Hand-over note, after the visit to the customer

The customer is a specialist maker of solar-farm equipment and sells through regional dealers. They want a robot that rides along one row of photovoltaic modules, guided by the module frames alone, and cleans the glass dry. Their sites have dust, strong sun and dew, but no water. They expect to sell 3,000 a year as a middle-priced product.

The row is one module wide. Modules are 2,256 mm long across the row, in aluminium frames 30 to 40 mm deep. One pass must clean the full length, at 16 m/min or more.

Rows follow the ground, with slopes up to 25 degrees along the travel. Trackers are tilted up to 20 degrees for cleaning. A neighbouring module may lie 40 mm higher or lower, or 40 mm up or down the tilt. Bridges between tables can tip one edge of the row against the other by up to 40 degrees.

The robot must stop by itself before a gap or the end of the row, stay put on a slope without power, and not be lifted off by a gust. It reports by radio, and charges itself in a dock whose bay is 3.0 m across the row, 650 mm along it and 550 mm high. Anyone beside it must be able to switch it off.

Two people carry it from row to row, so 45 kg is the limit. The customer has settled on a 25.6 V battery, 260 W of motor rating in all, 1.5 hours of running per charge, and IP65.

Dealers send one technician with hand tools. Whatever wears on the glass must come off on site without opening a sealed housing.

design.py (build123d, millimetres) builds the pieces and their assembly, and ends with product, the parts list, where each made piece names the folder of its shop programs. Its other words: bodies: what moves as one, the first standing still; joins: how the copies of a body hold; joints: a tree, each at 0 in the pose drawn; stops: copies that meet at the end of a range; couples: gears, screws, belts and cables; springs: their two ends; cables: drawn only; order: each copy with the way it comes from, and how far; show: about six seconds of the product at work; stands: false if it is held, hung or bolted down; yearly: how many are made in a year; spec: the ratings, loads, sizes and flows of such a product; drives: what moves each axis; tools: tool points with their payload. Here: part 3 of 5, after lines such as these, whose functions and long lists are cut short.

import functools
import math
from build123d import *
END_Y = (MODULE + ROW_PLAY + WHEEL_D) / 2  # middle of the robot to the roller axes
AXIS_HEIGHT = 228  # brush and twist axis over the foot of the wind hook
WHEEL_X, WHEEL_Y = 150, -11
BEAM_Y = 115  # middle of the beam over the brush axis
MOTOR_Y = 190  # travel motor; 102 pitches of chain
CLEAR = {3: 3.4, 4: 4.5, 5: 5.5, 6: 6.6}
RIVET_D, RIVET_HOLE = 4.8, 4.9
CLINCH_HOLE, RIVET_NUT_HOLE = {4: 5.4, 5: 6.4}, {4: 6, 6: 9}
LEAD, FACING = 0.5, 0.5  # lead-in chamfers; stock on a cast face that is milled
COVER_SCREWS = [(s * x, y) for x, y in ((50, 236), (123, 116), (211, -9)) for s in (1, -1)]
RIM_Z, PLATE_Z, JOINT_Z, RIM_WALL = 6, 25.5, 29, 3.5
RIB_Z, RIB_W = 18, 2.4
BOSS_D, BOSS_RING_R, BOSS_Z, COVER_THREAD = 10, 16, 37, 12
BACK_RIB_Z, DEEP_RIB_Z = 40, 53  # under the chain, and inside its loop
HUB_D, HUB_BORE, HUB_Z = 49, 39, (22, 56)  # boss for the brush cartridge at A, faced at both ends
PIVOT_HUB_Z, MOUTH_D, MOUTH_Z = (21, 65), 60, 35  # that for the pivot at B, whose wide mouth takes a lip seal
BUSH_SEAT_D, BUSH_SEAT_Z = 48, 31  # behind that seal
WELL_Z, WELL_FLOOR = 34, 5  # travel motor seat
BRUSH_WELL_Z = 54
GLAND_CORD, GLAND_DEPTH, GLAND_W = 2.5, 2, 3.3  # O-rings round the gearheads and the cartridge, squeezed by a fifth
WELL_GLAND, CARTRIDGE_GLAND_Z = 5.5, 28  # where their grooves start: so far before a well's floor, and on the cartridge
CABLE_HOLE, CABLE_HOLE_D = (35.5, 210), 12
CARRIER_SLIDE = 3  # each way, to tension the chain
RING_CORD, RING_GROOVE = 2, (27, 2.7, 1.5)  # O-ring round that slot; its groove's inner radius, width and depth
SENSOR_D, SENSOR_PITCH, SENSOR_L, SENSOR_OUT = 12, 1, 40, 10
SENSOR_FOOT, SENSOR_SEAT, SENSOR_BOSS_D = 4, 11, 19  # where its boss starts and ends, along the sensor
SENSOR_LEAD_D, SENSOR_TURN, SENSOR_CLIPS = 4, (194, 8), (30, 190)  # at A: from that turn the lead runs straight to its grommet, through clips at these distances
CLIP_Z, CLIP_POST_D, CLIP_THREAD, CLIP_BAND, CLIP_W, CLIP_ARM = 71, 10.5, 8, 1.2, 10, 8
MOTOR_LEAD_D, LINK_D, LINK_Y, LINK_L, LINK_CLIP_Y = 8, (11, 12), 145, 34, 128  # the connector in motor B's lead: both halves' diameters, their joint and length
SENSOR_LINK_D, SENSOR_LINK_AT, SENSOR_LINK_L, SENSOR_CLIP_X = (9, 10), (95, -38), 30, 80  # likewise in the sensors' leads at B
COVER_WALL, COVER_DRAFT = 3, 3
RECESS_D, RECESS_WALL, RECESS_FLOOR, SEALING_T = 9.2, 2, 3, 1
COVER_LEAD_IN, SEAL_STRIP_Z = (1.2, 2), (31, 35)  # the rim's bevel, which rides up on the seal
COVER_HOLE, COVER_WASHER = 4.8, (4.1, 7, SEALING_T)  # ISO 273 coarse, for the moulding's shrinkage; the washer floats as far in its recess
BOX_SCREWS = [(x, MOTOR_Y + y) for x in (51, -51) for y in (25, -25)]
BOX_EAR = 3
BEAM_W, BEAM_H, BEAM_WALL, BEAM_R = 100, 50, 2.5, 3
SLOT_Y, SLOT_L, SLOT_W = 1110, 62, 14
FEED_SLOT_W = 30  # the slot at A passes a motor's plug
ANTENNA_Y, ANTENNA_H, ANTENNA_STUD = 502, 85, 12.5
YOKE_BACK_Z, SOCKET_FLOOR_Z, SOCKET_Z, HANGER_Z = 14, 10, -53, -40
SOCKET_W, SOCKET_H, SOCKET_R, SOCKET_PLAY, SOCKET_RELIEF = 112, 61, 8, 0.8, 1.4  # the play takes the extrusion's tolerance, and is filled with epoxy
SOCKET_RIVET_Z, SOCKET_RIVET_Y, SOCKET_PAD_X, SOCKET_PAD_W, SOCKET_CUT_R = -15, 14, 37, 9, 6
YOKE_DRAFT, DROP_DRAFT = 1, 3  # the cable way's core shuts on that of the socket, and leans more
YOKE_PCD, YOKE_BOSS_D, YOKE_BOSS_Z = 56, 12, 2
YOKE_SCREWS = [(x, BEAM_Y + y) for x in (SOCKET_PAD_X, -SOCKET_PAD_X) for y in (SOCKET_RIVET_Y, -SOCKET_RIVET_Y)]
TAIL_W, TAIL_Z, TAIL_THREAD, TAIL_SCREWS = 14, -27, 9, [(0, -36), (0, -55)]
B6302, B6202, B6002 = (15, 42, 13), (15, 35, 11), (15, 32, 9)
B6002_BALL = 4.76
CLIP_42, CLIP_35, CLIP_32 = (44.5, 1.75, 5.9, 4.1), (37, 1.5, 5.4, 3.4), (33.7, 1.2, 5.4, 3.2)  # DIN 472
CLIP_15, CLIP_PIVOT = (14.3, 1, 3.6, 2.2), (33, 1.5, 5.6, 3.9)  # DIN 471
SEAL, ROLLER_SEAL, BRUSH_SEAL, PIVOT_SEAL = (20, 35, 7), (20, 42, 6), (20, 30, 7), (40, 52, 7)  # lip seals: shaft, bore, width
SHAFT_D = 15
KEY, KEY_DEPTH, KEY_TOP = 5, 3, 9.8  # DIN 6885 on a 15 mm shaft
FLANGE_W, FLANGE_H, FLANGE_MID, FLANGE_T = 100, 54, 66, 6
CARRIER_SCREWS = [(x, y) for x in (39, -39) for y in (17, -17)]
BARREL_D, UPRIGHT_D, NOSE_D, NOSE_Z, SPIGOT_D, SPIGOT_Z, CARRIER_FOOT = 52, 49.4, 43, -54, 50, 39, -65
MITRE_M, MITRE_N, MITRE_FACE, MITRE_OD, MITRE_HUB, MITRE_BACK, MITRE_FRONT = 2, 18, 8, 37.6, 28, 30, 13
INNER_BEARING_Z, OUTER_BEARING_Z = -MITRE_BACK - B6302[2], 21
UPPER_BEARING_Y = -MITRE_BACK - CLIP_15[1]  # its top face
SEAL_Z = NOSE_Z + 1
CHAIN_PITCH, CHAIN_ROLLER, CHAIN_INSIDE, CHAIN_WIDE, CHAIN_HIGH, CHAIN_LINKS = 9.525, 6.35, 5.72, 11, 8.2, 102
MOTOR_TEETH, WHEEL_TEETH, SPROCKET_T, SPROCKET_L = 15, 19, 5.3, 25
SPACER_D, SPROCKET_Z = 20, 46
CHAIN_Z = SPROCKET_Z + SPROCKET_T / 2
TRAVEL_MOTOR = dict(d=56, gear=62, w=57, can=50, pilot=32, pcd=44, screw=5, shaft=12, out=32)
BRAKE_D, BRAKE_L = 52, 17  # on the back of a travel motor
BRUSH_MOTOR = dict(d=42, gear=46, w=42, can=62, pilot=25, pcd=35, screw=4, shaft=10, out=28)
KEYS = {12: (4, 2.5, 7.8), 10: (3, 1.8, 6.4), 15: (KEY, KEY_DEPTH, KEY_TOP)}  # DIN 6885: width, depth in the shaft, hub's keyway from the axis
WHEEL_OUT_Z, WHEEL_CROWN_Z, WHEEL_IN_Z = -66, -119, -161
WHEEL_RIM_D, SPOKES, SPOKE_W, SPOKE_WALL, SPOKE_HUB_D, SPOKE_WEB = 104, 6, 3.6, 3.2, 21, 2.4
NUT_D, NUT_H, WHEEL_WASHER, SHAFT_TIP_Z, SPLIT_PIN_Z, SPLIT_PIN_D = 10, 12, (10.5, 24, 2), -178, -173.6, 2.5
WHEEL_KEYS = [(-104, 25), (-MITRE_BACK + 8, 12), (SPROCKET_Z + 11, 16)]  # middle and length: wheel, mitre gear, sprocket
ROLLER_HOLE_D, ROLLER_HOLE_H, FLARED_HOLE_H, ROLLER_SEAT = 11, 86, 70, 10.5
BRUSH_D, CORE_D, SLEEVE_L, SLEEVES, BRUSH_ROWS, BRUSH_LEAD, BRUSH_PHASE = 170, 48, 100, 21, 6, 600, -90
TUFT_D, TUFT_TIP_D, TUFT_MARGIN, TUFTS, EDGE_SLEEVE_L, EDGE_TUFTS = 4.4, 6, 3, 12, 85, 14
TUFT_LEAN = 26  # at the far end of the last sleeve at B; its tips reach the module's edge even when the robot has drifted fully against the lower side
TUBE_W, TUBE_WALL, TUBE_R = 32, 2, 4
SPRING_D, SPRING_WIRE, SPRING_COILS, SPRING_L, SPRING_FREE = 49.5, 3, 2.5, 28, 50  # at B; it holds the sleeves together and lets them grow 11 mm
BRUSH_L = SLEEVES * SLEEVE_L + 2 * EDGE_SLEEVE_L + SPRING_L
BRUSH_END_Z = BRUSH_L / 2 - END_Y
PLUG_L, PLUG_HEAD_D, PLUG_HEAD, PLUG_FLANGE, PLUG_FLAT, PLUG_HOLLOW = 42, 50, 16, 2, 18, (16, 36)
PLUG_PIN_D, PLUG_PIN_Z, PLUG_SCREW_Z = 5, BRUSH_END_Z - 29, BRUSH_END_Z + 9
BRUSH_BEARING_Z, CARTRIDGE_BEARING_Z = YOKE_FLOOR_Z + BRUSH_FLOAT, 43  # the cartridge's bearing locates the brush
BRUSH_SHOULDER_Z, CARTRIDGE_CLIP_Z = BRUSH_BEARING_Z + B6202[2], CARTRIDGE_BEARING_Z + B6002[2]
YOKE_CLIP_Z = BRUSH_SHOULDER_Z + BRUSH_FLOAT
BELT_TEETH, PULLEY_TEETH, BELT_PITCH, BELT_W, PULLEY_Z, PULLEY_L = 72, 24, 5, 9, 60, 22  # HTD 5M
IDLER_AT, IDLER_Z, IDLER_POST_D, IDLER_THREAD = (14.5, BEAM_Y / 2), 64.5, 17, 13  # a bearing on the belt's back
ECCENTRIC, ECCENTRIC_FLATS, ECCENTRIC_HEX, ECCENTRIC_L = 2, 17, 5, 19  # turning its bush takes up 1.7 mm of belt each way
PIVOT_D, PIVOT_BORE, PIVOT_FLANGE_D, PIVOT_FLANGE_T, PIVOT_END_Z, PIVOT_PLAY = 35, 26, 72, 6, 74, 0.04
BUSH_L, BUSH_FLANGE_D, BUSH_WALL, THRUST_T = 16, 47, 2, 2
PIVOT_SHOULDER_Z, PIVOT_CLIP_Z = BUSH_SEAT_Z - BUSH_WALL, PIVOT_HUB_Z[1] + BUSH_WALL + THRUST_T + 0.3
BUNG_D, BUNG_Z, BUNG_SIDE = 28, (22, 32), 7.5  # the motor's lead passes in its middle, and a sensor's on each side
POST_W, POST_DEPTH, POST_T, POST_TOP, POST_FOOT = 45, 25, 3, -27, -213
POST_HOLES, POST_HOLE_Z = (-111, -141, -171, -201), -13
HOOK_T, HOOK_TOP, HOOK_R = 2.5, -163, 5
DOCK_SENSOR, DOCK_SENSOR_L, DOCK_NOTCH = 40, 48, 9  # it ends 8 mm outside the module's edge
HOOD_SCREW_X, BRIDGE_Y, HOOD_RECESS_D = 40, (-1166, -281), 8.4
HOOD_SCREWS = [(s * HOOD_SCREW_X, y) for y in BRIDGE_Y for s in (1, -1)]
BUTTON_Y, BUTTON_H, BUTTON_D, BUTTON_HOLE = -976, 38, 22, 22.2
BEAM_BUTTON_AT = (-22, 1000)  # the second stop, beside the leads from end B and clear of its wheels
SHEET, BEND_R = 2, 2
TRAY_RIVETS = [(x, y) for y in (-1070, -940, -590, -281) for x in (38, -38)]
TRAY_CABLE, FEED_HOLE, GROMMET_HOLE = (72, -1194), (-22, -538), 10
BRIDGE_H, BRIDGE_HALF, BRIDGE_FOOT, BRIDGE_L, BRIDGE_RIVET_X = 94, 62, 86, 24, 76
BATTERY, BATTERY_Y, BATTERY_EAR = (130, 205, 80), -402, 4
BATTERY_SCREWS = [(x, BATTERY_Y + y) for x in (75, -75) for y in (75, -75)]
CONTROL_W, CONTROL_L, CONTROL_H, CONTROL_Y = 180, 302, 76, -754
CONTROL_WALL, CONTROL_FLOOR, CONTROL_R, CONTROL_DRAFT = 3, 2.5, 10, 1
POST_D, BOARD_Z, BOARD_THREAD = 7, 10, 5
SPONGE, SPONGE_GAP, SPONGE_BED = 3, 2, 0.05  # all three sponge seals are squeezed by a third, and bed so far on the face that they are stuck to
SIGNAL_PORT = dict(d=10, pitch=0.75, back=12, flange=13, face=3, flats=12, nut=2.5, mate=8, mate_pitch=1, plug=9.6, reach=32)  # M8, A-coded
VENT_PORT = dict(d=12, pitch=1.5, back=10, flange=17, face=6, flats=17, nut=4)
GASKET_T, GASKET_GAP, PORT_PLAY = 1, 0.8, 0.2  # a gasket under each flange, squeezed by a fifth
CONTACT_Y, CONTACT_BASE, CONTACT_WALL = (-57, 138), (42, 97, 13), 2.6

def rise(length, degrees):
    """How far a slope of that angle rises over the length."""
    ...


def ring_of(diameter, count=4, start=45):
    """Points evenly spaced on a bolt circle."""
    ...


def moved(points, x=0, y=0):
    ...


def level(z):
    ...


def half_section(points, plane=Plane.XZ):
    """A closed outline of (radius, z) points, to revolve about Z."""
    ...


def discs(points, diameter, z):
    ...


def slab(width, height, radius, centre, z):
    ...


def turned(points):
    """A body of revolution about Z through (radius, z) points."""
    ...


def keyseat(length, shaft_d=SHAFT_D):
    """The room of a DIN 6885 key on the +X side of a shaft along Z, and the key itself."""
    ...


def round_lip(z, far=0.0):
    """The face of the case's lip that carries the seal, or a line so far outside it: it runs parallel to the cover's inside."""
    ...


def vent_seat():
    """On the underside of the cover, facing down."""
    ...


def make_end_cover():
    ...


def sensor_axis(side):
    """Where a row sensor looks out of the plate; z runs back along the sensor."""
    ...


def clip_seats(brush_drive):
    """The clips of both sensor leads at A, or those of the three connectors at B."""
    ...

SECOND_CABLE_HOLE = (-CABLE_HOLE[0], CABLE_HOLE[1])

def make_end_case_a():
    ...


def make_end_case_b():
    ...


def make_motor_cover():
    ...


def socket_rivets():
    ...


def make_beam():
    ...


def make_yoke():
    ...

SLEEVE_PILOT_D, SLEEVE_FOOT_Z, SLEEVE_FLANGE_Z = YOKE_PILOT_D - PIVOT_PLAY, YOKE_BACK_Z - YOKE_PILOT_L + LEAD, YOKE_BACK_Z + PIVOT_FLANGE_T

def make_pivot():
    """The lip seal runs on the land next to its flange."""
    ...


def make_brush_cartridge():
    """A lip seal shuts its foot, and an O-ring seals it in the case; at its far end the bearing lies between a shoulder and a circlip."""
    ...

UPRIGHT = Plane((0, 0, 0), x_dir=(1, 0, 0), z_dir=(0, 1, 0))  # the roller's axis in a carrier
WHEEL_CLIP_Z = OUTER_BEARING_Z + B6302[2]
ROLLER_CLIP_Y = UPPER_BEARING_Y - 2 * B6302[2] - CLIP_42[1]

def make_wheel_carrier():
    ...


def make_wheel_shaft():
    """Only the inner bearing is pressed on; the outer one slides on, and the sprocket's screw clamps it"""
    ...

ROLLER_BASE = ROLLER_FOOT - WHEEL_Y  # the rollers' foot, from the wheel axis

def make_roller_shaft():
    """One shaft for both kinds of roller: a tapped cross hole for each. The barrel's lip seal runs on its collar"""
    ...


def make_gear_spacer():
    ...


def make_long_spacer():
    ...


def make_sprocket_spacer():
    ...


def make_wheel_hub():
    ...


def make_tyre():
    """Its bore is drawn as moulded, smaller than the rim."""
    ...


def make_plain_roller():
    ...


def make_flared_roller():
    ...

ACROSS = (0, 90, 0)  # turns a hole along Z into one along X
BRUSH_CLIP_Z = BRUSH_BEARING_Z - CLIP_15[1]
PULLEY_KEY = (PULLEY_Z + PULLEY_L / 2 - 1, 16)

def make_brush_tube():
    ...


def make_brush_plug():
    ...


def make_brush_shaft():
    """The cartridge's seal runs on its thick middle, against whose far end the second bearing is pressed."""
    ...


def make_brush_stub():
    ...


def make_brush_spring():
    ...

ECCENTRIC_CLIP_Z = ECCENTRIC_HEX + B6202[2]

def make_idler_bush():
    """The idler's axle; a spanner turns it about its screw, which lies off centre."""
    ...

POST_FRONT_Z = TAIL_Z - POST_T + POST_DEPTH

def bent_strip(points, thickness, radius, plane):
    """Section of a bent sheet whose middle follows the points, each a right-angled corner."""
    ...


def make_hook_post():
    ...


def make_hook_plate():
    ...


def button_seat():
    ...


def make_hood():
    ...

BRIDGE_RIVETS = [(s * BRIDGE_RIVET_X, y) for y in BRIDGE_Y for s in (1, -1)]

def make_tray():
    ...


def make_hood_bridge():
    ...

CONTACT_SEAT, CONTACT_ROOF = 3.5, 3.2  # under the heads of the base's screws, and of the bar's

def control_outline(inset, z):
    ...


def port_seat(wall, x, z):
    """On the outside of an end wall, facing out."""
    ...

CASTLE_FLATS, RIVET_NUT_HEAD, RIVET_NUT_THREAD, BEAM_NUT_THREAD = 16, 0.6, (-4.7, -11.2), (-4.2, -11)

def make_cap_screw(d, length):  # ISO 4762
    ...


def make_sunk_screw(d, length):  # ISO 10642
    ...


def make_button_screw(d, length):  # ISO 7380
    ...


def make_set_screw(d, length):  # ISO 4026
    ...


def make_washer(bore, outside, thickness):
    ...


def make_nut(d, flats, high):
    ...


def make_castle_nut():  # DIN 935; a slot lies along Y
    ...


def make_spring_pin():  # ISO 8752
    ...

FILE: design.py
def make_p_clip(diameter):
    """Drawn shut, with its screw at the origin; the lead runs along Y."""
    arm, outside = diameter / 2 + CLIP_ARM, diameter / 2 + CLIP_BAND
    with BuildPart() as clip:
        with BuildSketch(Plane.XZ):
            with Locations((-arm, 0)):
                Rectangle(arm + CLIP_W / 2, 2 * CLIP_BAND, align=Align.MIN)
            with Locations((-arm, outside)):
                Circle(outside)
                Circle(diameter / 2, mode=Mode.SUBTRACT)
        extrude(amount=CLIP_W / 2, both=True)
        Hole(CLEAR[4] / 2)
    return clip.part


def make_clinch_nut(d):
    shank, body = CLINCH_HOLE[d] / 2, {4: 7.9, 5: 8.7}[d] / 2
    return turned([(d / 2, -0.9), (shank, -0.9), (shank, 0), (body, 0), (body, 2), (d / 2, 2)])


def make_rivet(grip):
    """A closed-end blind rivet as set, with the stump of its mandrel."""
    r = RIVET_D / 2
    return turned([(0, 0.6), (1.4, 0.6), (1.4, 1.6), (3, 1.3), (4.5, 0.5), (4.5, 0), (r, 0), (r, -grip), (3.3, -grip), (3.5, -grip - 1.8), (2.5, -grip - 4.4), (0, -grip - 4.4)])


def make_split_pin():
    wire, leg, flat = SPLIT_PIN_D / 2 - 0.1, 1.1, CASTLE_FLATS / 2 + 0.1
    with BuildPart() as pin:  # along X; its eye stands in the nut's slot, one leg is bent down the nut and the other over the shaft's end
        with Locations((-NUT_D / 2 - 1, 0, 0)):
            Cylinder(wire, NUT_D / 2 + flat + 1.6, rotation=ACROSS, align=(Align.CENTER, Align.CENTER, Align.MIN))
        with BuildSketch(Plane.XZ):
            with Locations((-NUT_D / 2 - 2.4, 0)):
                Circle(2.3)
                Circle(1.1, mode=Mode.SUBTRACT)
        extrude(amount=SPLIT_PIN_D / 2, both=True)
        over = SHAFT_TIP_Z - SPLIT_PIN_Z - leg / 2
        extrude(bent_strip([(flat + leg / 2, 6), (flat + leg / 2, over), (NUT_D / 4, over)], leg, 0.6, Plane.XZ), amount=wire, both=True)
    return pin.part


def race_d(bearing):
    return bearing[0] + 0.32 * (bearing[1] - bearing[0])


def make_inner_ring(bearing):
    r, race, wide = bearing[0] / 2, race_d(bearing) / 2, bearing[2]
    return turned([(r, LEAD), (r + LEAD, 0), (race, 0), (race, wide), (r + LEAD, wide), (r, wide - LEAD)])


def make_outer_ring(bearing):
    """The balls and both seals are drawn as part of it"""
    r, rim, wide = race_d(bearing) / 2 + 0.1, bearing[1] / 2, bearing[2]
    land = rim - 0.14 * (bearing[1] - bearing[0])
    return turned([(r, 0.3), (land, 0.3), (land, 0), (rim - LEAD, 0), (rim, LEAD), (rim, wide - LEAD), (rim - LEAD, wide), (land, wide), (land, wide - 0.3), (r, wide - 0.3)])


def make_locating_inner_ring():
    """The 6002 carries the brush's thrust in its deep groove."""
    with BuildPart() as ring:
        add(make_inner_ring(B6002))
        with Locations((0, 0, B6002[2] / 2)):
            Torus(sum(B6002[:2]) / 4, B6002_BALL / 2 + 0.1, mode=Mode.SUBTRACT)
    return ring.part


def make_locating_outer_ring():
    """Its row of balls is drawn as one ring"""
    with BuildPart() as ring:
        add(make_outer_ring(B6002))
        with Locations((0, 0, B6002[2] / 2)):
            Torus(sum(B6002[:2]) / 4, B6002_BALL / 2)
    return ring.part


def make_circlip(clip, in_bore):
    """Drawn sprung into its groove; it thins toward its lugs."""
    r, thick, lug, wide = clip[0] / 2, *clip[1:]
    way = -1 if in_bore else 1
    with BuildPart() as ring:
        with BuildSketch():
            with Locations((0, way * 0.2 * wide)):
                Circle(r + way * 0.8 * wide)
            Circle(r, mode=Mode.ADD if in_bore else Mode.SUBTRACT)
            if in_bore:
                with Locations((0, -0.2 * wide)):
                    Circle(r - 0.8 * wide, mode=Mode.SUBTRACT)
            with BuildSketch():
                Circle(max(r, r + way * lug))
                Circle(min(r, r + way * lug), mode=Mode.SUBTRACT)
                Rectangle(2.8 * lug, 2 * r, align=(Align.CENTER, Align.MAX), mode=Mode.INTERSECT)
            Rectangle(lug, 2 * r, align=(Align.CENTER, Align.MAX), mode=Mode.SUBTRACT)
            with PolarLocations(r + way * lug / 2, 2, -90 - (spread := math.degrees(lug / (r + way * lug / 2))), 4 * spread):
                Circle(0.2 * lug, mode=Mode.SUBTRACT)
        extrude(amount=thick)
    return ring.part


def make_shaft_seal(seal):
    r, h, w = seal[0] / 2, (seal[1] + 0.2 - seal[0]) / 2, seal[2]  # its rubber case is oversize
    case = [(0.93, 0), (1, 0.1), (1, 0.9), (0.93, 1), (0.76, 1), (0.72, 0.28)]
    lip = [(0.3, 0.28), (0.3, 0.56), (0.4, 0.66), (0.3, 0.95), (0.23, 0.95), (0, 0.72), (0.205, 0.28), (0.22, 0)]
    return turned([(r + a * h, b * w) for a, b in case] + [(r + a * w, b * w) for a, b in lip])


def make_cover_seal():
    """Sponge strip stuck round the case's lip, drawn free"""
    with BuildPart() as seal:
        loft([round_lip(z, SPONGE - SPONGE_BED) for z in SEAL_STRIP_Z], ruled=True)
        loft([round_lip(z, -SPONGE_BED) for z in SEAL_STRIP_Z], ruled=True, mode=Mode.SUBTRACT)
    return seal.part


def make_carrier_ring():
    """Drawn free on the floor of its oval groove, about the carrier's middle place"""
    inner, wide, deep = RING_GROOVE
    with BuildPart() as ring:
        with BuildSketch(level(PLATE_Z + deep - RING_CORD / 2), mode=Mode.PRIVATE) as oval:
            SlotCenterToCenter(2 * CARRIER_SLIDE, 2 * inner + wide)
        path = oval.sketch.wire()
        with BuildSketch(Plane(path @ 0, z_dir=path % 0)):
            Circle(RING_CORD / 2)
        sweep(path=path)
    return ring.part


def make_gland_ring(outside):
    """Drawn free, in the middle of a groove that starts at z = 0"""
    with BuildPart() as ring:
        with Locations((0, 0, GLAND_W / 2)):
            Torus((outside - GLAND_CORD) / 2, GLAND_CORD / 2)
    return ring.part


def make_lid_seal():
    """Sponge strip between the lid's skirt and the control box, drawn free"""
    inset = CONTROL_WALL + SPONGE_GAP + SPONGE_BED - SPONGE
    with BuildPart() as seal:
        extrude(control_outline(inset, -1.5), amount=-4)
        extrude(control_outline(inset + SPONGE, -1.5), amount=-4, mode=Mode.SUBTRACT)
    return seal.part


def make_bush():
    r, seat, rim = PIVOT_D / 2, (HUB_BORE + 0.07) / 2, BUSH_FLANGE_D / 2
    return turned([(r, BUSH_WALL - BUSH_L), (seat - 0.4, BUSH_WALL - BUSH_L), (seat, BUSH_WALL - BUSH_L + 1), (seat, -1.2), (seat + 1.2, 0), (rim, 0), (rim, BUSH_WALL), (r + 1, BUSH_WALL), (r, BUSH_WALL - 1)])


def make_key(length):  # DIN 6885 A
    with BuildPart() as key:
        with BuildSketch():
            SlotOverall(length, KEY)
        extrude(amount=KEY)
        chamfer(key.faces().sort_by(Axis.Z)[0].edges() + key.faces().sort_by(Axis.Z)[-1].edges(), 0.3)
    return key.part


def keyed_bore(bore, z0, z1, set_screw=None):
    """Bore and keyway of a hub; set_screw is (thread, z) of a tapped hole over the key."""
    width, _, top = KEYS[bore]
    with BuildPart() as room:
        with BuildSketch(level(z0)):
            Circle(bore / 2)
            Rectangle(top, width, align=(Align.MIN, Align.CENTER))
        extrude(amount=z1 - z0)
        if set_screw:
            with Locations(Location((0, 0, set_screw[1]), ACROSS)):
                Cylinder(set_screw[0] / 2, 25, align=(Align.CENTER, Align.CENTER, Align.MIN))
    return room.part


def key_top(bore):
    return bore / 2 - KEYS[bore][1] + KEYS[bore][0]


def pitch_r(teeth):
    return CHAIN_PITCH / 2 / math.sin(math.pi / teeth)


SPROCKET_HUB = {MOTOR_TEETH: 30, WHEEL_TEETH: 36}
SPROCKET_SET_Z, PULLEY_SET_Z, MITRE_SET_Z = SPROCKET_Z + 12, PULLEY_Z + 4.5, 4.5 - MITRE_BACK


def make_sprocket(teeth, bore, set_screw=None):
    """A tooth gap lies along +X, over the keyway."""
    r, seat, hub = pitch_r(teeth), 0.515 * CHAIN_ROLLER, SPROCKET_HUB[teeth] / 2
    tip, low, high = r + 0.2 * CHAIN_PITCH, SPROCKET_Z, SPROCKET_Z + SPROCKET_T
    with BuildPart() as sprocket:
        revolve(half_section([(0, low), (r - 2, low), (tip, low + 1), (tip, high - 1), (r - 2, high), (hub, high), (hub, low + SPROCKET_L), (0, low + SPROCKET_L)]), Axis.Z)
        with BuildSketch(mode=Mode.PRIVATE) as gap:
            with BuildLine():
                side = (r - seat * math.cos(math.radians(65)), seat * math.sin(math.radians(65)))
                ThreePointArc(side, (r - seat, 0), (side[0], -side[1]))
                Polyline((side[0], -side[1]), (tip, -side[1] - 1.7), (tip + 1, 0), (tip, side[1] + 1.7), side)
            make_face()
        with BuildSketch(level(low)):
            with PolarLocations(0, teeth):
                add(gap.sketch)
        extrude(amount=SPROCKET_T, mode=Mode.SUBTRACT)
        add(keyed_bore(bore, low, low + SPROCKET_L, set_screw), mode=Mode.SUBTRACT)
    return sprocket.part


SPROCKETS = [((0, MOTOR_Y), MOTOR_TEETH), ((-WHEEL_X, WHEEL_Y), WHEEL_TEETH), ((WHEEL_X, WHEEL_Y), WHEEL_TEETH)]  # anticlockwise


def chain_run():
    """The chain's rollers, and for each sprocket the angles at which the chain meets and leaves it and at which a roller lies."""
    leave = []
    for (a, na), (b, nb) in zip(SPROCKETS, SPROCKETS[1:] + SPROCKETS[:1]):
        leave.append(math.atan2(b[1] - a[1], b[0] - a[0]) - math.acos((pitch_r(na) - pitch_r(nb)) / math.dist(a, b)))
    on = lambda k, angle: Vector(SPROCKETS[k][0]) + Vector(math.cos(angle), math.sin(angle)) * pitch_r(SPROCKETS[k][1])
    wraps = [(leave[k] - leave[k - 1]) % math.tau for k in range(3)]
    spans = [(on((k + 1) % 3, leave[k]) - on(k, leave[k])).length for k in range(3)]
    pitch = sum(spans) / (CHAIN_LINKS - sum(w * n / math.tau for w, (_, n) in zip(wraps, SPROCKETS)))
    rollers, seats, ahead = [], [], wraps[0] / 2 * MOTOR_TEETH / math.tau % 1
    for k, (_, teeth) in enumerate(SPROCKETS):
        seats.append(leave[k - 1] + ahead * math.tau / teeth)
        while ahead < wraps[k] * teeth / math.tau:
            rollers.append(on(k, leave[k - 1] + ahead * math.tau / teeth))
            ahead += 1
        ahead -= wraps[k] * teeth / math.tau
        while ahead < spans[k] / pitch:
            rollers.append(on(k, leave[k]) + (on((k + 1) % 3, leave[k]) - on(k, leave[k])) * (ahead * pitch / spans[k]))
            ahead += 1
        ahead -= spans[k] / pitch
    return rollers, [(leave[k - 1], leave[k - 1] + wraps[k], seats[k]) for k in range(3)]


def make_chain():
    rollers, wraps = chain_run()

    def loop(more):
        on = lambda k, a: Vector(SPROCKETS[k][0]) + Vector(math.cos(a), math.sin(a)) * (pitch_r(SPROCKETS[k][1]) + more)
        with BuildSketch() as inside:
            with BuildLine():
                for k, (meet, leave, _) in enumerate(wraps):
                    ThreePointArc(on(k, meet), on(k, (meet + leave) / 2), on(k, leave))
                    Line(on(k, leave), on((k + 1) % 3, leave))
            make_face()
        return inside.sketch

    plate = (CHAIN_WIDE - CHAIN_INSIDE) / 2
    with BuildPart() as chain:
        with BuildSketch(level(CHAIN_Z + CHAIN_INSIDE / 2), level(CHAIN_Z - CHAIN_WIDE / 2)):
            add(loop(CHAIN_HIGH / 2))
            add(loop(-CHAIN_HIGH / 2), mode=Mode.SUBTRACT)
        extrude(amount=plate)
        extrude(discs(rollers, CHAIN_ROLLER, CHAIN_Z - CHAIN_INSIDE / 2), amount=CHAIN_INSIDE)
    return chain.part


def make_mitre_gear():
    """Its cone's apex is the origin, and a tooth lies along +X; the tips are turned down to pass the carrier's shoulder."""
    r, c = MITRE_M * MITRE_N / 2, math.sqrt(0.5)
    cone, pressure, backlash = r / c, math.radians(20), 0.2
    small = 1 - MITRE_FACE / cone
    on_back = lambda h, across=0.0: Vector(r + h * c, across, -r + h * c)  # h is the height over the pitch cone
    involute = lambda a: math.tan(a) - a
    flank = []
    for h in (-1.25, -0.7, -0.3, 0.1, 0.5, 0.9, 1.3):
        radius = cone + h * MITRE_M
        roll = involute(math.acos(min(cone * math.cos(pressure) / radius, 1))) - involute(pressure)
        half = ((math.pi * MITRE_M / 4 + backlash / 2) / cone + roll) / c
        point = on_back(h * MITRE_M)
        flank.append(Vector(point.X * math.cos(half), point.X * math.sin(half), point.Z))
    normal, depth = Vector(c, 0, -c), cone
    outline = [p * (depth / p.dot(normal)) for p in flank + [Vector(p.X, -p.Y, p.Z) for p in flank[::-1]]]
    gap = Solid.make_loft([Wire.make_polygon([p * f for p in outline]) for f in (small - 0.1, 1.08)], True)
    tip = on_back(MITRE_M)
    lip, heel = tip * small, MITRE_OD / 2
    with BuildPart() as gear:
        revolve(half_section([(0, -MITRE_FRONT), (lip.X - MITRE_FRONT - lip.Z, -MITRE_FRONT), (lip.X, lip.Z), (heel, tip.Z * heel / tip.X), (heel, heel - 2 * r),
                              (MITRE_HUB / 2, MITRE_HUB / 2 - 2 * r), (MITRE_HUB / 2, 0.6 - MITRE_BACK), (SPACER_D / 2 + 1, 0.6 - MITRE_BACK), (SPACER_D / 2 + 1, -MITRE_BACK), (0, -MITRE_BACK)]), Axis.Z)
        add([gap.rotate(Axis.Z, (k + 0.5) * 360 / MITRE_N) for k in range(MITRE_N)], mode=Mode.SUBTRACT)
        add(keyed_bore(SHAFT_D, -MITRE_BACK, 0, (4, MITRE_SET_Z)), mode=Mode.SUBTRACT)
    return gear.part


PULLEY_R, BELT_LAND, BELT_BACK, BELT_TOOTH = PULLEY_TEETH * BELT_PITCH / math.tau, 0.572, 1.168, 1.45
PULLEY_HUB, PULLEY_FLANGE = (27, 8), (42, 1.5)
BELT_Z = PULLEY_Z + (PULLEY_HUB[1] + PULLEY_L) / 2


def make_pulley(bore, flanged):
    """The one without flanges lets the belt slide on."""
    hub, rim, r = PULLEY_HUB[0] / 2, PULLEY_FLANGE[0] / 2, PULLEY_R - BELT_LAND
    z0, z3 = PULLEY_Z + PULLEY_HUB[1], PULLEY_Z + PULLEY_L
    with BuildPart() as pulley:
        revolve(half_section([(0, PULLEY_Z), (hub, PULLEY_Z), (hub, z0), (r, z0), (r, z3), (0, z3)]), Axis.Z)
        extrude(discs(ring_of(2 * (r - 0.5), PULLEY_TEETH, 0), 2 * BELT_TOOTH + 0.25, z0), amount=z3 - z0, mode=Mode.SUBTRACT)
        for z in (z0, z3 - PULLEY_FLANGE[1]) if flanged else ():
            extrude(discs([(0, 0)], 2 * rim, z), amount=PULLEY_FLANGE[1])
        add(keyed_bore(bore, PULLEY_Z, z3, (4, PULLEY_SET_Z)), mode=Mode.SUBTRACT)
    return pulley.part


def belt_line(more):
    """Anticlockwise round both pulleys and in past the idler, so far outside the pitch line."""
    idler = B6202[1] / 2 + BELT_BACK
    bend = math.degrees(math.asin((PULLEY_R + idler) / math.hypot(*IDLER_AT)) - math.atan2(*IDLER_AT))
    with BuildLine() as line:
        low = CenterArc((0, 0), PULLEY_R + more, 180, 180 + bend)
        back = CenterArc(IDLER_AT, idler - more, 180 + bend, -2 * bend)
        high = CenterArc((0, BEAM_Y), PULLEY_R + more, -bend, 180 + bend)
        spans = [Line(a @ 1, b @ 0) for a, b in ((low, back), (back, high), (high, low))]
    return Wire([low.edge(), spans[0].edge(), back.edge(), spans[1].edge(), high.edge(), spans[2].edge()])


def make_belt():
    pitch = belt_line(0)
    teeth = [pitch @ (k / BELT_TEETH) + Vector(0, 0, BELT_LAND + 0.5).cross(pitch % (k / BELT_TEETH)) for k in range(BELT_TEETH)]
    back, land = Face(belt_line(BELT_BACK)), Face(belt_line(-BELT_LAND))
    with BuildPart() as belt:
        with BuildSketch(level(BELT_Z)):
            add(back)
            add(land, mode=Mode.SUBTRACT)
            with Locations(*teeth):
                Circle(BELT_TOOTH)
        extrude(amount=BELT_W / 2, both=True)
    return belt.part


LEAD_BLOCK = (13, 14, 22)  # where the travel motor's lead leaves it
LEAD_BLOCK_Z = -88  # from the motor's face
MOTOR_BOSS, MOTOR_THREAD = 3, 10


def make_gear_motor(motor):
    """Gearhead and motor, and a travel motor's brake; the gearhead's face is z = 0."""
    back = -motor["gear"] - motor["can"]
    with BuildPart() as case:
        revolve(half_section([(motor["shaft"] / 2 + 0.1, -12), (motor["shaft"] / 2 + 0.1, MOTOR_BOSS), (motor["pilot"] / 2, MOTOR_BOSS), (motor["pilot"] / 2, 0), (motor["d"] / 2 - LEAD, 0), (motor["d"] / 2, -LEAD),
                              (motor["d"] / 2, 2 - motor["gear"]), (motor["d"] / 2 - 1, 2 - motor["gear"]), (motor["d"] / 2 - 1, -motor["gear"]), (0, -motor["gear"]), (0, -12)]), Axis.Z)
        square = motor["w"] > motor["d"]
        extrude(slab(motor["w"], motor["w"], 6, (0, 0), back) if square else discs([(0, 0)], motor["w"], back), amount=motor["can"])
        chamfer(case.edges().group_by(Axis.Z)[0], 1.5)
        if square:
            extrude(discs([(0, 0)], BRAKE_D, back), amount=-BRAKE_L)
            with Locations((motor["w"] / 2 - 1, CABLE_HOLE[1] - MOTOR_Y, LEAD_BLOCK_Z)):
                Box(*LEAD_BLOCK, align=(Align.MIN, Align.CENTER, Align.CENTER))
        extrude(discs(ring_of(motor["pcd"]), motor["screw"], 0), amount=-MOTOR_THREAD, mode=Mode.SUBTRACT)
    return case.part


def make_motor_shaft(motor, key_z):
    """With its key."""
    r, tip = motor["shaft"] / 2, motor["out"]
    with BuildPart() as shaft:
        revolve(half_section([(0, -12), (r, -12), (r, tip - LEAD), (r - LEAD, tip), (0, tip)]), Axis.Z)
        with Locations((0, 0, key_z)):
            add(keyseat(16, motor["shaft"]))
    return shaft.part


@functools.cache
def brush_tuft(lean):
    """Its tip lies so far along the brush from its root."""
    with BuildPart() as tuft:
        for radius, d, along in ((CORE_D / 2 - 1, TUFT_D, 0), (BRUSH_D / 2, TUFT_TIP_D, lean)):
            with BuildSketch(Plane.YZ.offset(radius)):
                with Locations((0, along)):
                    RegularPolygon(d / 2, 6)
        loft(ruled=True)
    return tuft.part


def make_brush_sleeve(length, tufts, pin_hole=False, lean=0):
    """The tufts lean more and more toward the far end."""
    step = (length - 2 * TUFT_MARGIN) / (2 * tufts - 1)
    places = [(row, TUFT_MARGIN + (2 * k + row % 2) * step) for row in range(BRUSH_ROWS) for k in range(tufts)]
    tufting = [Location((0, 0, z), (0, 0, 360 * (row / BRUSH_ROWS - z / BRUSH_LEAD))) * brush_tuft(lean * z / length) for row, z in places]
    with BuildPart() as sleeve:
        extrude(discs([(0, 0)], CORE_D, 0), amount=length)
        add(tufting)
        extrude(slab(TUBE_W + 0.3, TUBE_W + 0.3, TUBE_R, (0, 0), 0), amount=length, mode=Mode.SUBTRACT)
        if pin_hole:
            with Locations(Location((0, 0, length + PLUG_PIN_Z - BRUSH_END_Z), ACROSS)):
                Cylinder(PLUG_PIN_D / 2 + 1, CORE_D + 1, mode=Mode.SUBTRACT)
    return sleeve.part


def make_battery():
    width, length, high = BATTERY
    with BuildPart() as pack:
        extrude(slab(width, length, 8, (0, BATTERY_Y), 0), amount=high)
        fillet(pack.edges().group_by(Axis.Z)[-1], 4)
        for x, y in BATTERY_SCREWS[:2]:
            extrude(slab(2 * x + 16, 30, 5, (0, y), 0), amount=BATTERY_EAR)
        extrude(discs(BATTERY_SCREWS, CLEAR[5], 0), amount=BATTERY_EAR, mode=Mode.SUBTRACT)
    return pack.part


def make_antenna():
    return turned([(0, -ANTENNA_STUD), (3, -ANTENNA_STUD), (3, 0), (4.5, 0), (4.5, 14), (3.6, 30), (3.3, ANTENNA_H - 10), (3, ANTENNA_H - 9.5), (2.8, ANTENNA_H), (0, ANTENNA_H)])


BUTTON_BEZEL, BUTTON_STEM, BUTTON_HEAD, BUTTON_STROKE, BUTTON_DEPTH = (40, 5), 13, (32, 14), 2.5, 34


def make_button_body():
    r, rim, high, well = BUTTON_D / 2, BUTTON_BEZEL[0] / 2, BUTTON_BEZEL[1], BUTTON_STEM / 2 + 0.1
    return turned([(0, -BUTTON_DEPTH), (r - 2, -BUTTON_DEPTH), (r - 2, -16), (r, -16), (r, 0), (rim, 0), (rim, high - 2), (rim - 2, high),
                   (well, high), (well, high - 6 - BUTTON_STROKE), (0, high - 6 - BUTTON_STROKE)])


def make_button_plunger():
    """With its mushroom head"""
    stem, rim, foot, low = BUTTON_STEM / 2, BUTTON_HEAD[0] / 2, BUTTON_BEZEL[1] - 6, BUTTON_BEZEL[1] + BUTTON_STROKE + 0.5
    top = low + BUTTON_HEAD[1]
    return turned([(0, foot), (stem, foot), (stem, low), (rim - 2, low), (rim, low + 2), (rim, top - 5), (rim - 4, top - 1), (0, top)])


def make_row_sensor():
    """Its window is at z = 0."""
    r = SENSOR_D / 2
    return turned([(0, 0), (r - LEAD, 0), (r, LEAD), (r, SENSOR_L - 8), (r - 1, SENSOR_L - 8), (r - 1, SENSOR_L), (0, SENSOR_L)])


def make_link_half(diameter, length, lead_d):
    """Half of the connector in a lead at B, from their joint on; the contacts aren't drawn"""
    r, tail = diameter / 2, lead_d / 2 + 0.5
    return turned([(0, 0), (r - LEAD, 0), (r, LEAD), (r, length - 8), (tail, length), (0, length)])


DOCK_X = POST_W / 2 + HOOK_T
DOCK_CLAMP = DOCK_SENSOR - DOCK_NOTCH - 1  # under the heads of its screws


def make_dock_sensor():
    front, middle = POST_FRONT_Z - 1, sum(POST_HOLES[2:]) / 2
    with BuildPart() as sensor:
        with Locations((DOCK_X, middle, front)):
            Box(DOCK_SENSOR, DOCK_SENSOR, DOCK_SENSOR_L, align=(Align.MIN, Align.CENTER, Align.MAX))
        with Locations(*[(DOCK_X + DOCK_CLAMP, y, front) for y in POST_HOLES[2:]]):
            Box(2 * DOCK_NOTCH, 11, 13, align=(Align.MIN, Align.CENTER, Align.MAX), mode=Mode.SUBTRACT)
        with BuildSketch(Plane.YZ):
            with Locations(*[(y, POST_HOLE_Z) for y in POST_HOLES[2:]]):
                Circle(5.3 / 2)
        extrude(amount=2 * DOCK_SENSOR, mode=Mode.SUBTRACT)
        with Locations((DOCK_X + 14, middle, front)):  # the screw that holds its head
            add(make_cap_screw(4, 4))
    return sensor.part


def make_grommet(hole, panel, lip, bore):
    r = hole / 2
    return turned([(bore / 2, -1.5), (r + lip, -1.5), (r + lip, 0), (r, 0), (r, panel), (r + lip, panel), (r + lip, panel + 1.5), (bore / 2, panel + 1.5)])


def slot_outline(more, z, width=SLOT_W):
    with BuildSketch(level(z)) as outline:
        SlotOverall(SLOT_L + 2 * more, width + 2 * more)
    return outline.sketch


def make_slot_grommet():
    """Lines the slot in beam and tray; z = 0 is the underside of the beam's roof"""
    panel = BEAM_WALL + SHEET
    with BuildPart() as grommet:
        for more, z, high in ((2, -1.5, 1.5), (0, 0, panel), (2, panel, 1.5)):
            extrude(slot_outline(more, z, FEED_SLOT_W), amount=high)
        extrude(slot_outline(-1.5, -1.5, FEED_SLOT_W), amount=panel + 3, mode=Mode.SUBTRACT)
    return grommet.part


def make_slot_plug():
    """Shuts the spare slot at B from inside, and stays under the beam's top."""
    with BuildPart() as plug:
        extrude(slot_outline(2, 0), amount=-1.5)
        extrude(slot_outline(0.2, 0), amount=BEAM_WALL - 0.5)
    return plug.part


def make_pivot_bung():
    with BuildPart() as bung:
        extrude(discs([(0, 0)], BUNG_D, BUNG_Z[0]), amount=BUNG_Z[1] - BUNG_Z[0])
        Hole(MOTOR_LEAD_D / 2)
        with Locations((BUNG_SIDE, 0), (-BUNG_SIDE, 0)):
            Hole(SENSOR_LEAD_D / 2)
    return bung.part


COUPLING = 6.5


def make_panel_socket(port):
    """Its flange bears on its gasket at z = 0; the contacts aren't drawn"""
    r, rim, face = port["d"] / 2, port["flange"] / 2, port["face"]
    mouth = [(0, face)]
    if port is SIGNAL_PORT:
        mouth = [(port["mate"] / 2, face), (port["mate"] / 2, face - COUPLING - LEAD), (0, face - COUPLING - LEAD)]
    elif "mate" in port:
        mouth = [(port["mate"] / 2, face), (port["mate"] / 2, face + COUPLING + 1), (0, face + COUPLING + 1)]
    return turned([(0, -port["back"]), (r - LEAD, -port["back"]), (r, LEAD - port["back"]), (r, 0), (rim, 0), (rim, face - LEAD), (rim - LEAD, face), *mouth])


def make_cable_plug(port):
    """As it sits on its socket: coupling ring, grip and cable clamp in one"""
    r, mate, face, tail = port["plug"] / 2, port["mate"] / 2, port["face"], port["reach"]
    if port is SIGNAL_PORT:
        front, ring = [(0, face - COUPLING), (mate, face - COUPLING), (mate, face)], face
    else:
        front, ring = [(0, face + COUPLING + 1), (mate, face + COUPLING + 1), (mate, face + 1)], face + 1
    waist = (ring + tail) / 2
    return turned([*front, (r - LEAD, ring), (r, ring + LEAD), (r, waist), (0.8 * r, waist + 1), (0.8 * r, tail - 4), (0.55 * r, tail), (0, tail)])


def make_port_gasket(port):
    """Drawn free, under the flange of its socket"""
    low, high = -(GASKET_GAP + GASKET_T) / 2, (GASKET_T - GASKET_GAP) / 2
    return turned([(port["d"] / 2, low), (port["flange"] / 2, low), (port["flange"] / 2, high), (port["d"] / 2, high)])


def make_panel_nut(port):
    return make_nut(port["d"], port["flats"], port["nut"])


TERMINAL_T, SPRING_WASHER = 0.8, (4.3, 9, 1)  # DIN 6796, drawn pressed flat
BONDED_SEAL = (6.1, 11, 1)  # with its lip, as squeezed


def make_ring_terminal():
    with BuildPart() as terminal:
        with BuildSketch():
            Circle(4)
            Rectangle(4, 12, align=(Align.CENTER, Align.MAX))
            Circle(4.3 / 2, mode=Mode.SUBTRACT)
        extrude(amount=TERMINAL_T)
        with Locations(Location((0, -9, 2.2), (90, 0, 0))):
            Cylinder(2, 6)
    return terminal.part


# ======== Where the copies lie

END_A = Plane((0, -END_Y, AXIS_HEIGHT), x_dir=(1, 0, 0), z_dir=(0, -1, 0)).location
END_B = Plane((0, END_Y, AXIS_HEIGHT), x_dir=(-1, 0, 0), z_dir=(0, 1, 0)).location
ENDS = [END_A, END_B]
BEAM = Pos(0, 0, AXIS_HEIGHT + BEAM_Y)
DECK = BEAM * Pos(0, 0, BEAM_H / 2)
FLIP = Rot(180, 0, 0)
CORNERS = [end * Pos(s * WHEEL_X, WHEEL_Y) for end in ENDS for s in (-1, 1)]


def in_step(seat, teeth):
    turns = [math.degrees(seat) + 360 * k / teeth for k in range(teeth)]
    return min(turns, key=lambda a: abs(a % (360 / SPOKES) - 180 / SPOKES))


CHAIN_SEATS = [seat for _, _, seat in chain_run()[1]]
WHEEL_TURNS = [in_step(seat, WHEEL_TEETH) for seat in CHAIN_SEATS[1:]] * 2
ROLLER_TURNS = [180 / SPOKES - a % (360 / SPOKES) for a in WHEEL_TURNS[:2]] + [-90, -90]
AXLES = [corner * Rot(0, 0, a) for corner, a in zip(CORNERS, WHEEL_TURNS)]
UPRIGHTS = [corner * UPRIGHT.location * Rot(0, 0, a) for corner, a in zip(CORNERS, ROLLER_TURNS)]
ROLLERS = [upright * Pos(0, 0, ROLLER_BASE) for upright in UPRIGHTS]
PINIONS = [end * Pos(0, MOTOR_Y) * Rot(0, 0, math.degrees(CHAIN_SEATS[0])) for end in ENDS]
BRUSH_A, BRUSH_B = END_A * Rot(0, 0, BRUSH_PHASE), END_B * Rot(0, 0, 180 - BRUSH_PHASE)
BRUSH = BRUSH_A * Pos(0, 0, -END_Y)
BRUSH_PINION = END_A * Pos(0, BEAM_Y)
BEARINGS = [axle * Pos(0, 0, z) for axle in AXLES for z in (INNER_BEARING_Z, OUTER_BEARING_Z)] + [upright * Pos(0, 0, UPPER_BEARING_Y - n * B6302[2]) for upright in UPRIGHTS for n in (2, 1)]
CONTACTS = [DECK * Pos(0, y) for y in CONTACT_Y]
ROOF = DECK * Pos(0, 0, -BEAM_WALL)
BRIDGES = [DECK * Pos(0, y, SHEET) for y in BRIDGE_Y]
CONTROL = DECK * Pos(0, CONTROL_Y, SHEET)
BOARDS, LID = CONTROL * Pos(0, 0, BOARD_Z), CONTROL * Pos(0, 0, CONTROL_H)
BUTTON = DECK * button_seat().location
BEAM_BUTTON = DECK * Pos(*BEAM_BUTTON_AT)
ROW_SENSORS = [end * sensor_axis(side).location for end in ENDS for side in (1, -1)]
COVER_VENTS = [end * vent_seat().location * Pos(0, 0, GASKET_GAP) for end in ENDS]
LEAD_CLIPS, LINK_CLIPS = [END_A * seat for seat in clip_seats(True)], [END_B * seat for seat in clip_seats(False)]
LINK_Z, SENSOR_LINK_Z = [CLIP_Z + CLIP_BAND + d[1] / 2 for d in (LINK_D, SENSOR_LINK_D)]
LINK = END_B * Location((CABLE_HOLE[0], LINK_Y, LINK_Z), (-90, 0, 0))
SENSOR_LINKS = [END_B * Location((s * SENSOR_LINK_AT[0], SENSOR_LINK_AT[1], SENSOR_LINK_Z), (0, s * 90, 0)) for s in (1, -1)]
IDLER = END_A * Pos(*IDLER_AT, IDLER_Z)
FIRST_SLEEVE = SPRING_L + EDGE_SLEEVE_L - BRUSH_L / 2

SOCKET_FLANK = SOCKET_W / 2 - rise(YOKE_BACK_Z - SOCKET_RIVET_Z - RIVET_D, YOKE_DRAFT)
BAR_UNDER, BAR_WASHER = CONTACT_BASE[2] - CONTACT_ROOF, (4.3, 9, 0.8)


def spread(frames, points, z, turn=Pos()):
    return [frame * Pos(x, y, z) * turn for frame in frames for x, y in points]


def radial(frame, radius, z, side=1):
    """On the +X side of a frame's axis (or the -X side), facing out."""
    return frame * Location((side * radius, 0, z), (0, side * 90, 0))


def keyed(frames, key):
    """A key in the seat that key gives as (middle, length), on each of the shafts."""
    return at([radial(frame, SHAFT_D / 2 - KEY_DEPTH, key[0]) for frame in frames], make_key(key[1]))


def ports(places, z=0):
    return [CONTROL * port_seat(*place) * Pos(0, 0, GASKET_GAP + z) for place in places]


def port_nuts(port, places):
    return at(ports(places, -GASKET_GAP - CONTROL_WALL - port["nut"]), make_panel_nut(port))


def at(places, part):
    return [place * part for place in places]


if __name__ == "__main__":
    key_out = key_top(SHAFT_D)
    assembly = Compound(children=[
        BEAM * make_beam(),  # Beam-1
        END_A * make_end_case_a(),  # End case A-1
        END_B * make_end_case_b(),  # End case B-1
        *at(ENDS, make_end_cover()),  # End cover
        *at(ENDS, make_cover_seal()),  # Cover seal
        *at(spread(ENDS, COVER_SCREWS, BOSS_Z + RECESS_FLOOR), make_washer(*COVER_WASHER)),  # Cover washer
        *at(spread(ENDS, COVER_SCREWS, BOSS_Z + RECESS_FLOOR + SEALING_T), make_cap_screw(4, 12)),  # Cover screw
        END_B * make_motor_cover(),  # Motor cover-1
        *at(spread([END_B], BOX_SCREWS, RIB_Z - BOX_EAR, FLIP), make_cap_screw(4, 12)),  # Motor cover screw
        *at(COVER_VENTS, make_panel_socket(VENT_PORT)),  # Cover vent
        *at(COVER_VENTS, make_port_gasket(VENT_PORT)),  # Cover vent gasket
        *at(spread(COVER_VENTS, [(0, 0)], -GASKET_GAP - COVER_WALL - VENT_PORT["nut"]), make_panel_nut(VENT_PORT)),  # Cover vent nut
        *at(spread(ROW_SENSORS, [(0, 0)], -SENSOR_OUT), make_row_sensor()),  # Row sensor
        *at(spread(ROW_SENSORS, [(0, 0)], SENSOR_SEAT), make_washer(SENSOR_D + 0.2, 17, SEALING_T)),  # Sensor washer
        *at(spread(ROW_SENSORS, [(0, 0)], SENSOR_SEAT + SEALING_T), make_nut(SENSOR_D, 17, 4)),  # Sensor nut
        *at(spread([END_A], [CABLE_HOLE, SECOND_CABLE_HOLE], PLATE_Z), make_grommet(CABLE_HOLE_D, JOINT_Z - PLATE_Z, 0.8, SENSOR_LEAD_D)),  # Sensor grommet
        END_B * Pos(*CABLE_HOLE, PLATE_Z) * make_grommet(CABLE_HOLE_D, JOINT_Z - PLATE_Z, 0.8, MOTOR_LEAD_D),  # Motor grommet-1
        *at(LEAD_CLIPS, make_p_clip(SENSOR_LEAD_D)),  # Lead clip
        LINK_CLIPS[0] * make_p_clip(LINK_D[1]),  # Connector clip-1
        *at(LINK_CLIPS[1:], make_p_clip(SENSOR_LINK_D[1])),  # Sensor connector clip
        *at(spread(LEAD_CLIPS + LINK_CLIPS, [(0, 0)], 2 * CLIP_BAND), make_button_screw(4, 8)),  # Clip screw
        LINK * make_link_half(LINK_D[0], LINK_L, MOTOR_LEAD_D),  # Motor connector-1
        LINK * FLIP * make_link_half(LINK_D[1], LINK_L, MOTOR_LEAD_D),  # Harness connector-1
        *at(SENSOR_LINKS, make_link_half(SENSOR_LINK_D[0], SENSOR_LINK_L, SENSOR_LEAD_D)),  # Sensor connector
        *at([link * FLIP for link in SENSOR_LINKS], make_link_half(SENSOR_LINK_D[1], SENSOR_LINK_L, SENSOR_LEAD_D)),  # Sensor harness connector
        # yokes and twist joint
        *at(ENDS, make_yoke()),  # Yoke
        *at([BEAM * Location((s * SOCKET_FLANK, y, z), (0, s * 90, 0)) for y, z in socket_rivets() for s in (1, -1)], make_rivet(SOCKET_FLANK - BEAM_W / 2 + BEAM_WALL)),  # Yoke rivet
        END_A * make_brush_cartridge(),  # Brush cartridge-1
        END_A * Pos(0, 0, CARTRIDGE_GLAND_Z) * make_gland_ring(HUB_BORE + 2 * (GLAND_CORD - GLAND_DEPTH)),  # Cartridge O-ring-1
        END_A * Pos(0, 0, SLEEVE_FOOT_Z) * make_shaft_seal(BRUSH_SEAL),  # Brush shaft seal-1
        END_B * make_pivot(),  # Pivot-1
        END_B * Pos(0, 0, PIVOT_HUB_Z[0]) * make_shaft_seal(PIVOT_SEAL),  # Pivot seal-1
        END_B * make_pivot_bung(),  # Pivot bung-1
        *at(spread(ENDS, ring_of(YOKE_PCD), SLEEVE_FLANGE_Z), make_sunk_screw(6, 16)),  # Flange screw
        *at(spread([END_A], YOKE_SCREWS, BACK_RIB_Z), make_washer(*BONDED_SEAL)),  # Yoke screw seal
        *at(spread([END_A], YOKE_SCREWS, BACK_RIB_Z + BONDED_SEAL[2]), make_cap_screw(6, 40)),  # Yoke screw
        *at([END_B * Pos(0, 0, BUSH_SEAT_Z) * FLIP, END_B * Pos(0, 0, PIVOT_HUB_Z[1])], make_bush()),  # Pivot bush
        END_B * Pos(0, 0, PIVOT_CLIP_Z - THRUST_T) * make_washer(PIVOT_D + 0.2, BUSH_FLANGE_D, THRUST_T),  # Thrust washer-1
        END_B * Pos(0, 0, PIVOT_CLIP_Z) * make_circlip(CLIP_PIVOT, False),  # Pivot circlip-1
        # travel drives
        *at(spread(ENDS, [(0, MOTOR_Y)], WELL_Z), make_gear_motor(TRAVEL_MOTOR)),  # Travel motor
        *at(spread(PINIONS, [(0, 0)], WELL_Z), make_motor_shaft(TRAVEL_MOTOR, SPROCKET_SET_Z - 2 - WELL_Z)),  # Travel motor shaft
        *at(spread(ENDS, [(0, MOTOR_Y)], WELL_Z - WELL_GLAND), make_gland_ring(TRAVEL_MOTOR["d"] + 2 * GLAND_DEPTH)),  # Travel motor O-ring
        *at(spread(ENDS, moved(ring_of(TRAVEL_MOTOR["pcd"]), 0, MOTOR_Y), WELL_Z + WELL_FLOOR), make_sunk_screw(5, 12)),  # Travel motor screw
        *at(PINIONS, make_sprocket(MOTOR_TEETH, TRAVEL_MOTOR["shaft"], (4, SPROCKET_SET_Z))),  # Motor sprocket
        *at([radial(pinion, key_top(TRAVEL_MOTOR["shaft"]) + 6, SPROCKET_SET_Z) for pinion in PINIONS], make_set_screw(4, 6)),  # Sprocket set screw
        *at(ENDS, make_chain()),  # Chain
        *at(AXLES, make_sprocket(WHEEL_TEETH, SHAFT_D)),  # Wheel sprocket
        *keyed(AXLES, WHEEL_KEYS[2]),  # Sprocket key
        *at(spread(AXLES, [(0, 0)], SPROCKET_Z + SPROCKET_L), make_washer(6.6, 22, 2)),  # Sprocket washer
        *at(spread(AXLES, [(0, 0)], SPROCKET_Z + SPROCKET_L + 2), make_cap_screw(6, 12)),  # Sprocket screw
        # wheel carriers
        *at(CORNERS, make_wheel_carrier()),  # Wheel carrier
        *at(CORNERS, make_carrier_ring()),  # Carrier O-ring
        *at(spread(CORNERS, CARRIER_SCREWS, PLATE_Z - FLANGE_T, FLIP), make_washer(6.4, 12, 1.6)),  # Carrier washer
        *at(spread(CORNERS, CARRIER_SCREWS, PLATE_Z - FLANGE_T - 1.6, FLIP), make_cap_screw(6, 20)),  # Carrier screw
        *at(BEARINGS, make_inner_ring(B6302)),  # Carrier bearing inner
        *at(BEARINGS, make_outer_ring(B6302)),  # Carrier bearing outer
        *at([c * Pos(0, 0, WHEEL_CLIP_Z) for c in CORNERS] + [c * UPRIGHT.location * Pos(0, 0, ROLLER_CLIP_Y) for c in CORNERS], make_circlip(CLIP_42, True)),  # Carrier circlip
        *at(spread(CORNERS, [(0, 0)], SEAL_Z), make_shaft_seal(SEAL)),  # Shaft seal
        *at([c * UPRIGHT.location * Pos(0, 0, CARRIER_FOOT) for c in CORNERS], make_shaft_seal(ROLLER_SEAL)),  # Roller seal
        *at(AXLES, make_wheel_shaft()),  # Wheel shaft
        *at(spread(AXLES[:2], [(0, 0)], -MITRE_FRONT), make_gear_spacer()),  # Gear spacer
        *at(spread(AXLES[2:], [(0, 0)], -MITRE_BACK), make_long_spacer()),  # Long spacer
        *at(spread(AXLES, [(0, 0)], WHEEL_CLIP_Z), make_sprocket_spacer()),  # Sprocket spacer
        *at(AXLES[:2] + UPRIGHTS[:2], make_mitre_gear()),  # Mitre gear
        *keyed(AXLES[:2] + UPRIGHTS[:2], WHEEL_KEYS[1]),  # Gear key
        *at([radial(upright, key_out + 5, MITRE_SET_Z) for upright in UPRIGHTS[:2]], make_set_screw(4, 5)),  # Gear set screw
        *at(UPRIGHTS, make_roller_shaft()),  # Roller shaft
        *at(spread(UPRIGHTS, [(0, 0)], UPPER_BEARING_Y) + [BRUSH_A * Pos(0, 0, CARTRIDGE_CLIP_Z), IDLER * Pos(0, 0, ECCENTRIC_CLIP_Z)], make_circlip(CLIP_15, False)),  # Shaft circlip
        # wheels and rollers
        *at(AXLES, make_wheel_hub()),  # Wheel hub
        *at(AXLES, make_tyre()),  # Tyre
        *keyed(AXLES, WHEEL_KEYS[0]),  # Wheel key
        *at(spread(AXLES, [(0, 0)], WHEEL_IN_Z, FLIP), make_washer(*WHEEL_WASHER)),  # Wheel washer
        *at(spread(AXLES, [(0, 0)], WHEEL_IN_Z - WHEEL_WASHER[2], FLIP * Rot(0, 0, 90)), make_castle_nut()),  # Wheel nut
        *at(spread(AXLES, [(0, 0)], SPLIT_PIN_Z), make_split_pin()),  # Split pin
        *at(ROLLERS[:2], make_plain_roller()),  # Plain roller
        *at(ROLLERS[2:], make_flared_roller()),  # Flared roller
        *at([r * Location((0, -ROLLER_SEAT, h), (90, 0, 0)) for r, h in zip(ROLLERS, [ROLLER_HOLE_H] * 2 + [FLARED_HOLE_H] * 2)], make_cap_screw(5, 25)),  # Roller screw
        # brush and its drive
        BRUSH * make_brush_tube(),  # Brush tube-1
        *at([BRUSH * Pos(0, 0, FIRST_SLEEVE + k * SLEEVE_L) for k in range(SLEEVES)], make_brush_sleeve(SLEEVE_L, TUFTS)),  # Brush sleeve
        BRUSH * Pos(0, 0, BRUSH_L / 2 - EDGE_SLEEVE_L) * make_brush_sleeve(EDGE_SLEEVE_L, EDGE_TUFTS, True),  # Edge brush sleeve-1
        BRUSH * Pos(0, 0, FIRST_SLEEVE) * FLIP * make_brush_sleeve(EDGE_SLEEVE_L, EDGE_TUFTS, lean=TUFT_LEAN),  # Leaning brush sleeve-1
        BRUSH * Pos(0, 0, -BRUSH_L / 2) * make_brush_spring(),  # Brush spring-1
        *at([BRUSH_A, BRUSH_B], make_brush_plug()),  # Brush plug
        *at([radial(frame, TUBE_W / 2, PLUG_PIN_Z) for frame in (BRUSH_A, BRUSH_B)], make_spring_pin()),  # Plug pin
        *at([radial(frame, PLUG_FLAT, PLUG_SCREW_Z) for frame in (BRUSH_A, BRUSH_B)], make_cap_screw(6, 25)),  # Brush screw
        BRUSH_A * make_brush_shaft(),  # Brush shaft-1
        BRUSH_B * make_brush_stub(),  # Brush stub-1
        *at(spread([BRUSH_A, BRUSH_B], [(0, 0)], BRUSH_CLIP_Z), make_circlip(CLIP_15, False)),  # Brush circlip
        *at(spread(ENDS, [(0, 0)], BRUSH_BEARING_Z), make_inner_ring(B6202)),  # Brush bearing inner
        *at(spread(ENDS, [(0, 0)], BRUSH_BEARING_Z), make_outer_ring(B6202)),  # Brush bearing outer
        END_B * Pos(0, 0, YOKE_CLIP_Z) * make_circlip(CLIP_35, True),  # Yoke circlip-1
        END_A * Pos(0, 0, CARTRIDGE_BEARING_Z) * make_locating_inner_ring(),  # Cartridge bearing inner-1
        END_A * Pos(0, 0, CARTRIDGE_BEARING_Z) * make_locating_outer_ring(),  # Cartridge bearing outer-1
        END_A * Pos(0, 0, CARTRIDGE_CLIP_Z) * make_circlip(CLIP_32, True),  # Cartridge circlip-1
        BRUSH_PINION * Pos(0, 0, BRUSH_WELL_Z) * make_gear_motor(BRUSH_MOTOR),  # Brush motor-1
        BRUSH_PINION * Pos(0, 0, BRUSH_WELL_Z) * make_motor_shaft(BRUSH_MOTOR, PULLEY_KEY[0] - BRUSH_WELL_Z),  # Brush motor shaft-1
        BRUSH_PINION * Pos(0, 0, BRUSH_WELL_Z - WELL_GLAND) * make_gland_ring(BRUSH_MOTOR["d"] + 2 * GLAND_DEPTH),  # Brush motor O-ring-1
        *at(spread([BRUSH_PINION], ring_of(BRUSH_MOTOR["pcd"]), BRUSH_WELL_Z + WELL_FLOOR), make_sunk_screw(4, 12)),  # Brush motor screw
        BRUSH_PINION * make_pulley(BRUSH_MOTOR["shaft"], True),  # Motor pulley-1
        BRUSH_A * make_pulley(SHAFT_D, False),  # Brush pulley-1
        *keyed([BRUSH_A], PULLEY_KEY),  # Pulley key
        *at([radial(BRUSH_PINION, key_top(BRUSH_MOTOR["shaft"]) + 5, PULLEY_SET_Z), radial(BRUSH_A, key_out + 5, PULLEY_SET_Z)], make_set_screw(4, 5)),  # Pulley set screw
        END_A * make_belt(),  # Belt-1
        IDLER * make_idler_bush(),  # Idler bush-1
        IDLER * Pos(0, 0, ECCENTRIC_HEX) * make_inner_ring(B6202),  # Idler bearing inner-1
        IDLER * Pos(0, 0, ECCENTRIC_HEX) * make_outer_ring(B6202),  # Idler bearing outer-1
        IDLER * Pos(0, ECCENTRIC, ECCENTRIC_L) * make_cap_screw(6, 30),  # Idler screw-1
        # wind hook
        END_A * make_hook_post(),  # Hook post-1
        *at([radial(END_A * Pos(0, y), POST_W / 2 - POST_T, POST_HOLE_Z, s) * FLIP for s in (1, -1) for y in POST_HOLES[2:]], make_clinch_nut(5)),  # Post nut
        *at(spread([END_A], TAIL_SCREWS, TAIL_Z - POST_T, FLIP), make_cap_screw(6, 16)),  # Post screw
        *at([END_A * Location((x, -AXIS_HEIGHT, POST_FRONT_Z), ACROSS) for x in (POST_W / 2, -DOCK_X)], make_hook_plate()),  # Hook plate
        *at([radial(END_A * Pos(0, y), DOCK_X, POST_HOLE_Z, -1) for y in POST_HOLES[2:]], make_button_screw(5, 8)),  # Hook screw
        END_A * make_dock_sensor(),  # Dock sensor-1
        *at([radial(END_A * Pos(0, y), DOCK_X + DOCK_CLAMP, POST_HOLE_Z) for y in POST_HOLES[2:]], make_cap_screw(5, 40)),  # Dock sensor screw
        # hood and what it covers
        DECK * make_tray(),  # Tray-1
        *at(spread([DECK], TRAY_RIVETS, SHEET), make_rivet(SHEET + BEAM_WALL)),  # Tray rivet
        DECK * Pos(*TRAY_CABLE) * make_grommet(GROMMET_HOLE, SHEET, 2, 7),  # Tray grommet-1
        ROOF * Pos(0, -SLOT_Y) * make_slot_grommet(),  # Slot grommet-1
        ROOF * Pos(0, SLOT_Y) * make_slot_plug(),  # Slot plug-1
        *at(BRIDGES, make_hood_bridge()),  # Hood bridge
        *at(spread([DECK], BRIDGE_RIVETS, 2 * SHEET), make_rivet(2 * SHEET)),  # Bridge rivet
        *at(spread([DECK], HOOD_SCREWS, BRIDGE_H, FLIP), make_clinch_nut(4)),  # Bridge nut
        DECK * make_hood(),  # Hood-1
        *at(spread([DECK], HOOD_SCREWS, SHEET + BRIDGE_H + RECESS_FLOOR), make_cap_screw(4, 8)),  # Hood screw
        *at([BUTTON, BEAM_BUTTON], make_button_body()),  # Button
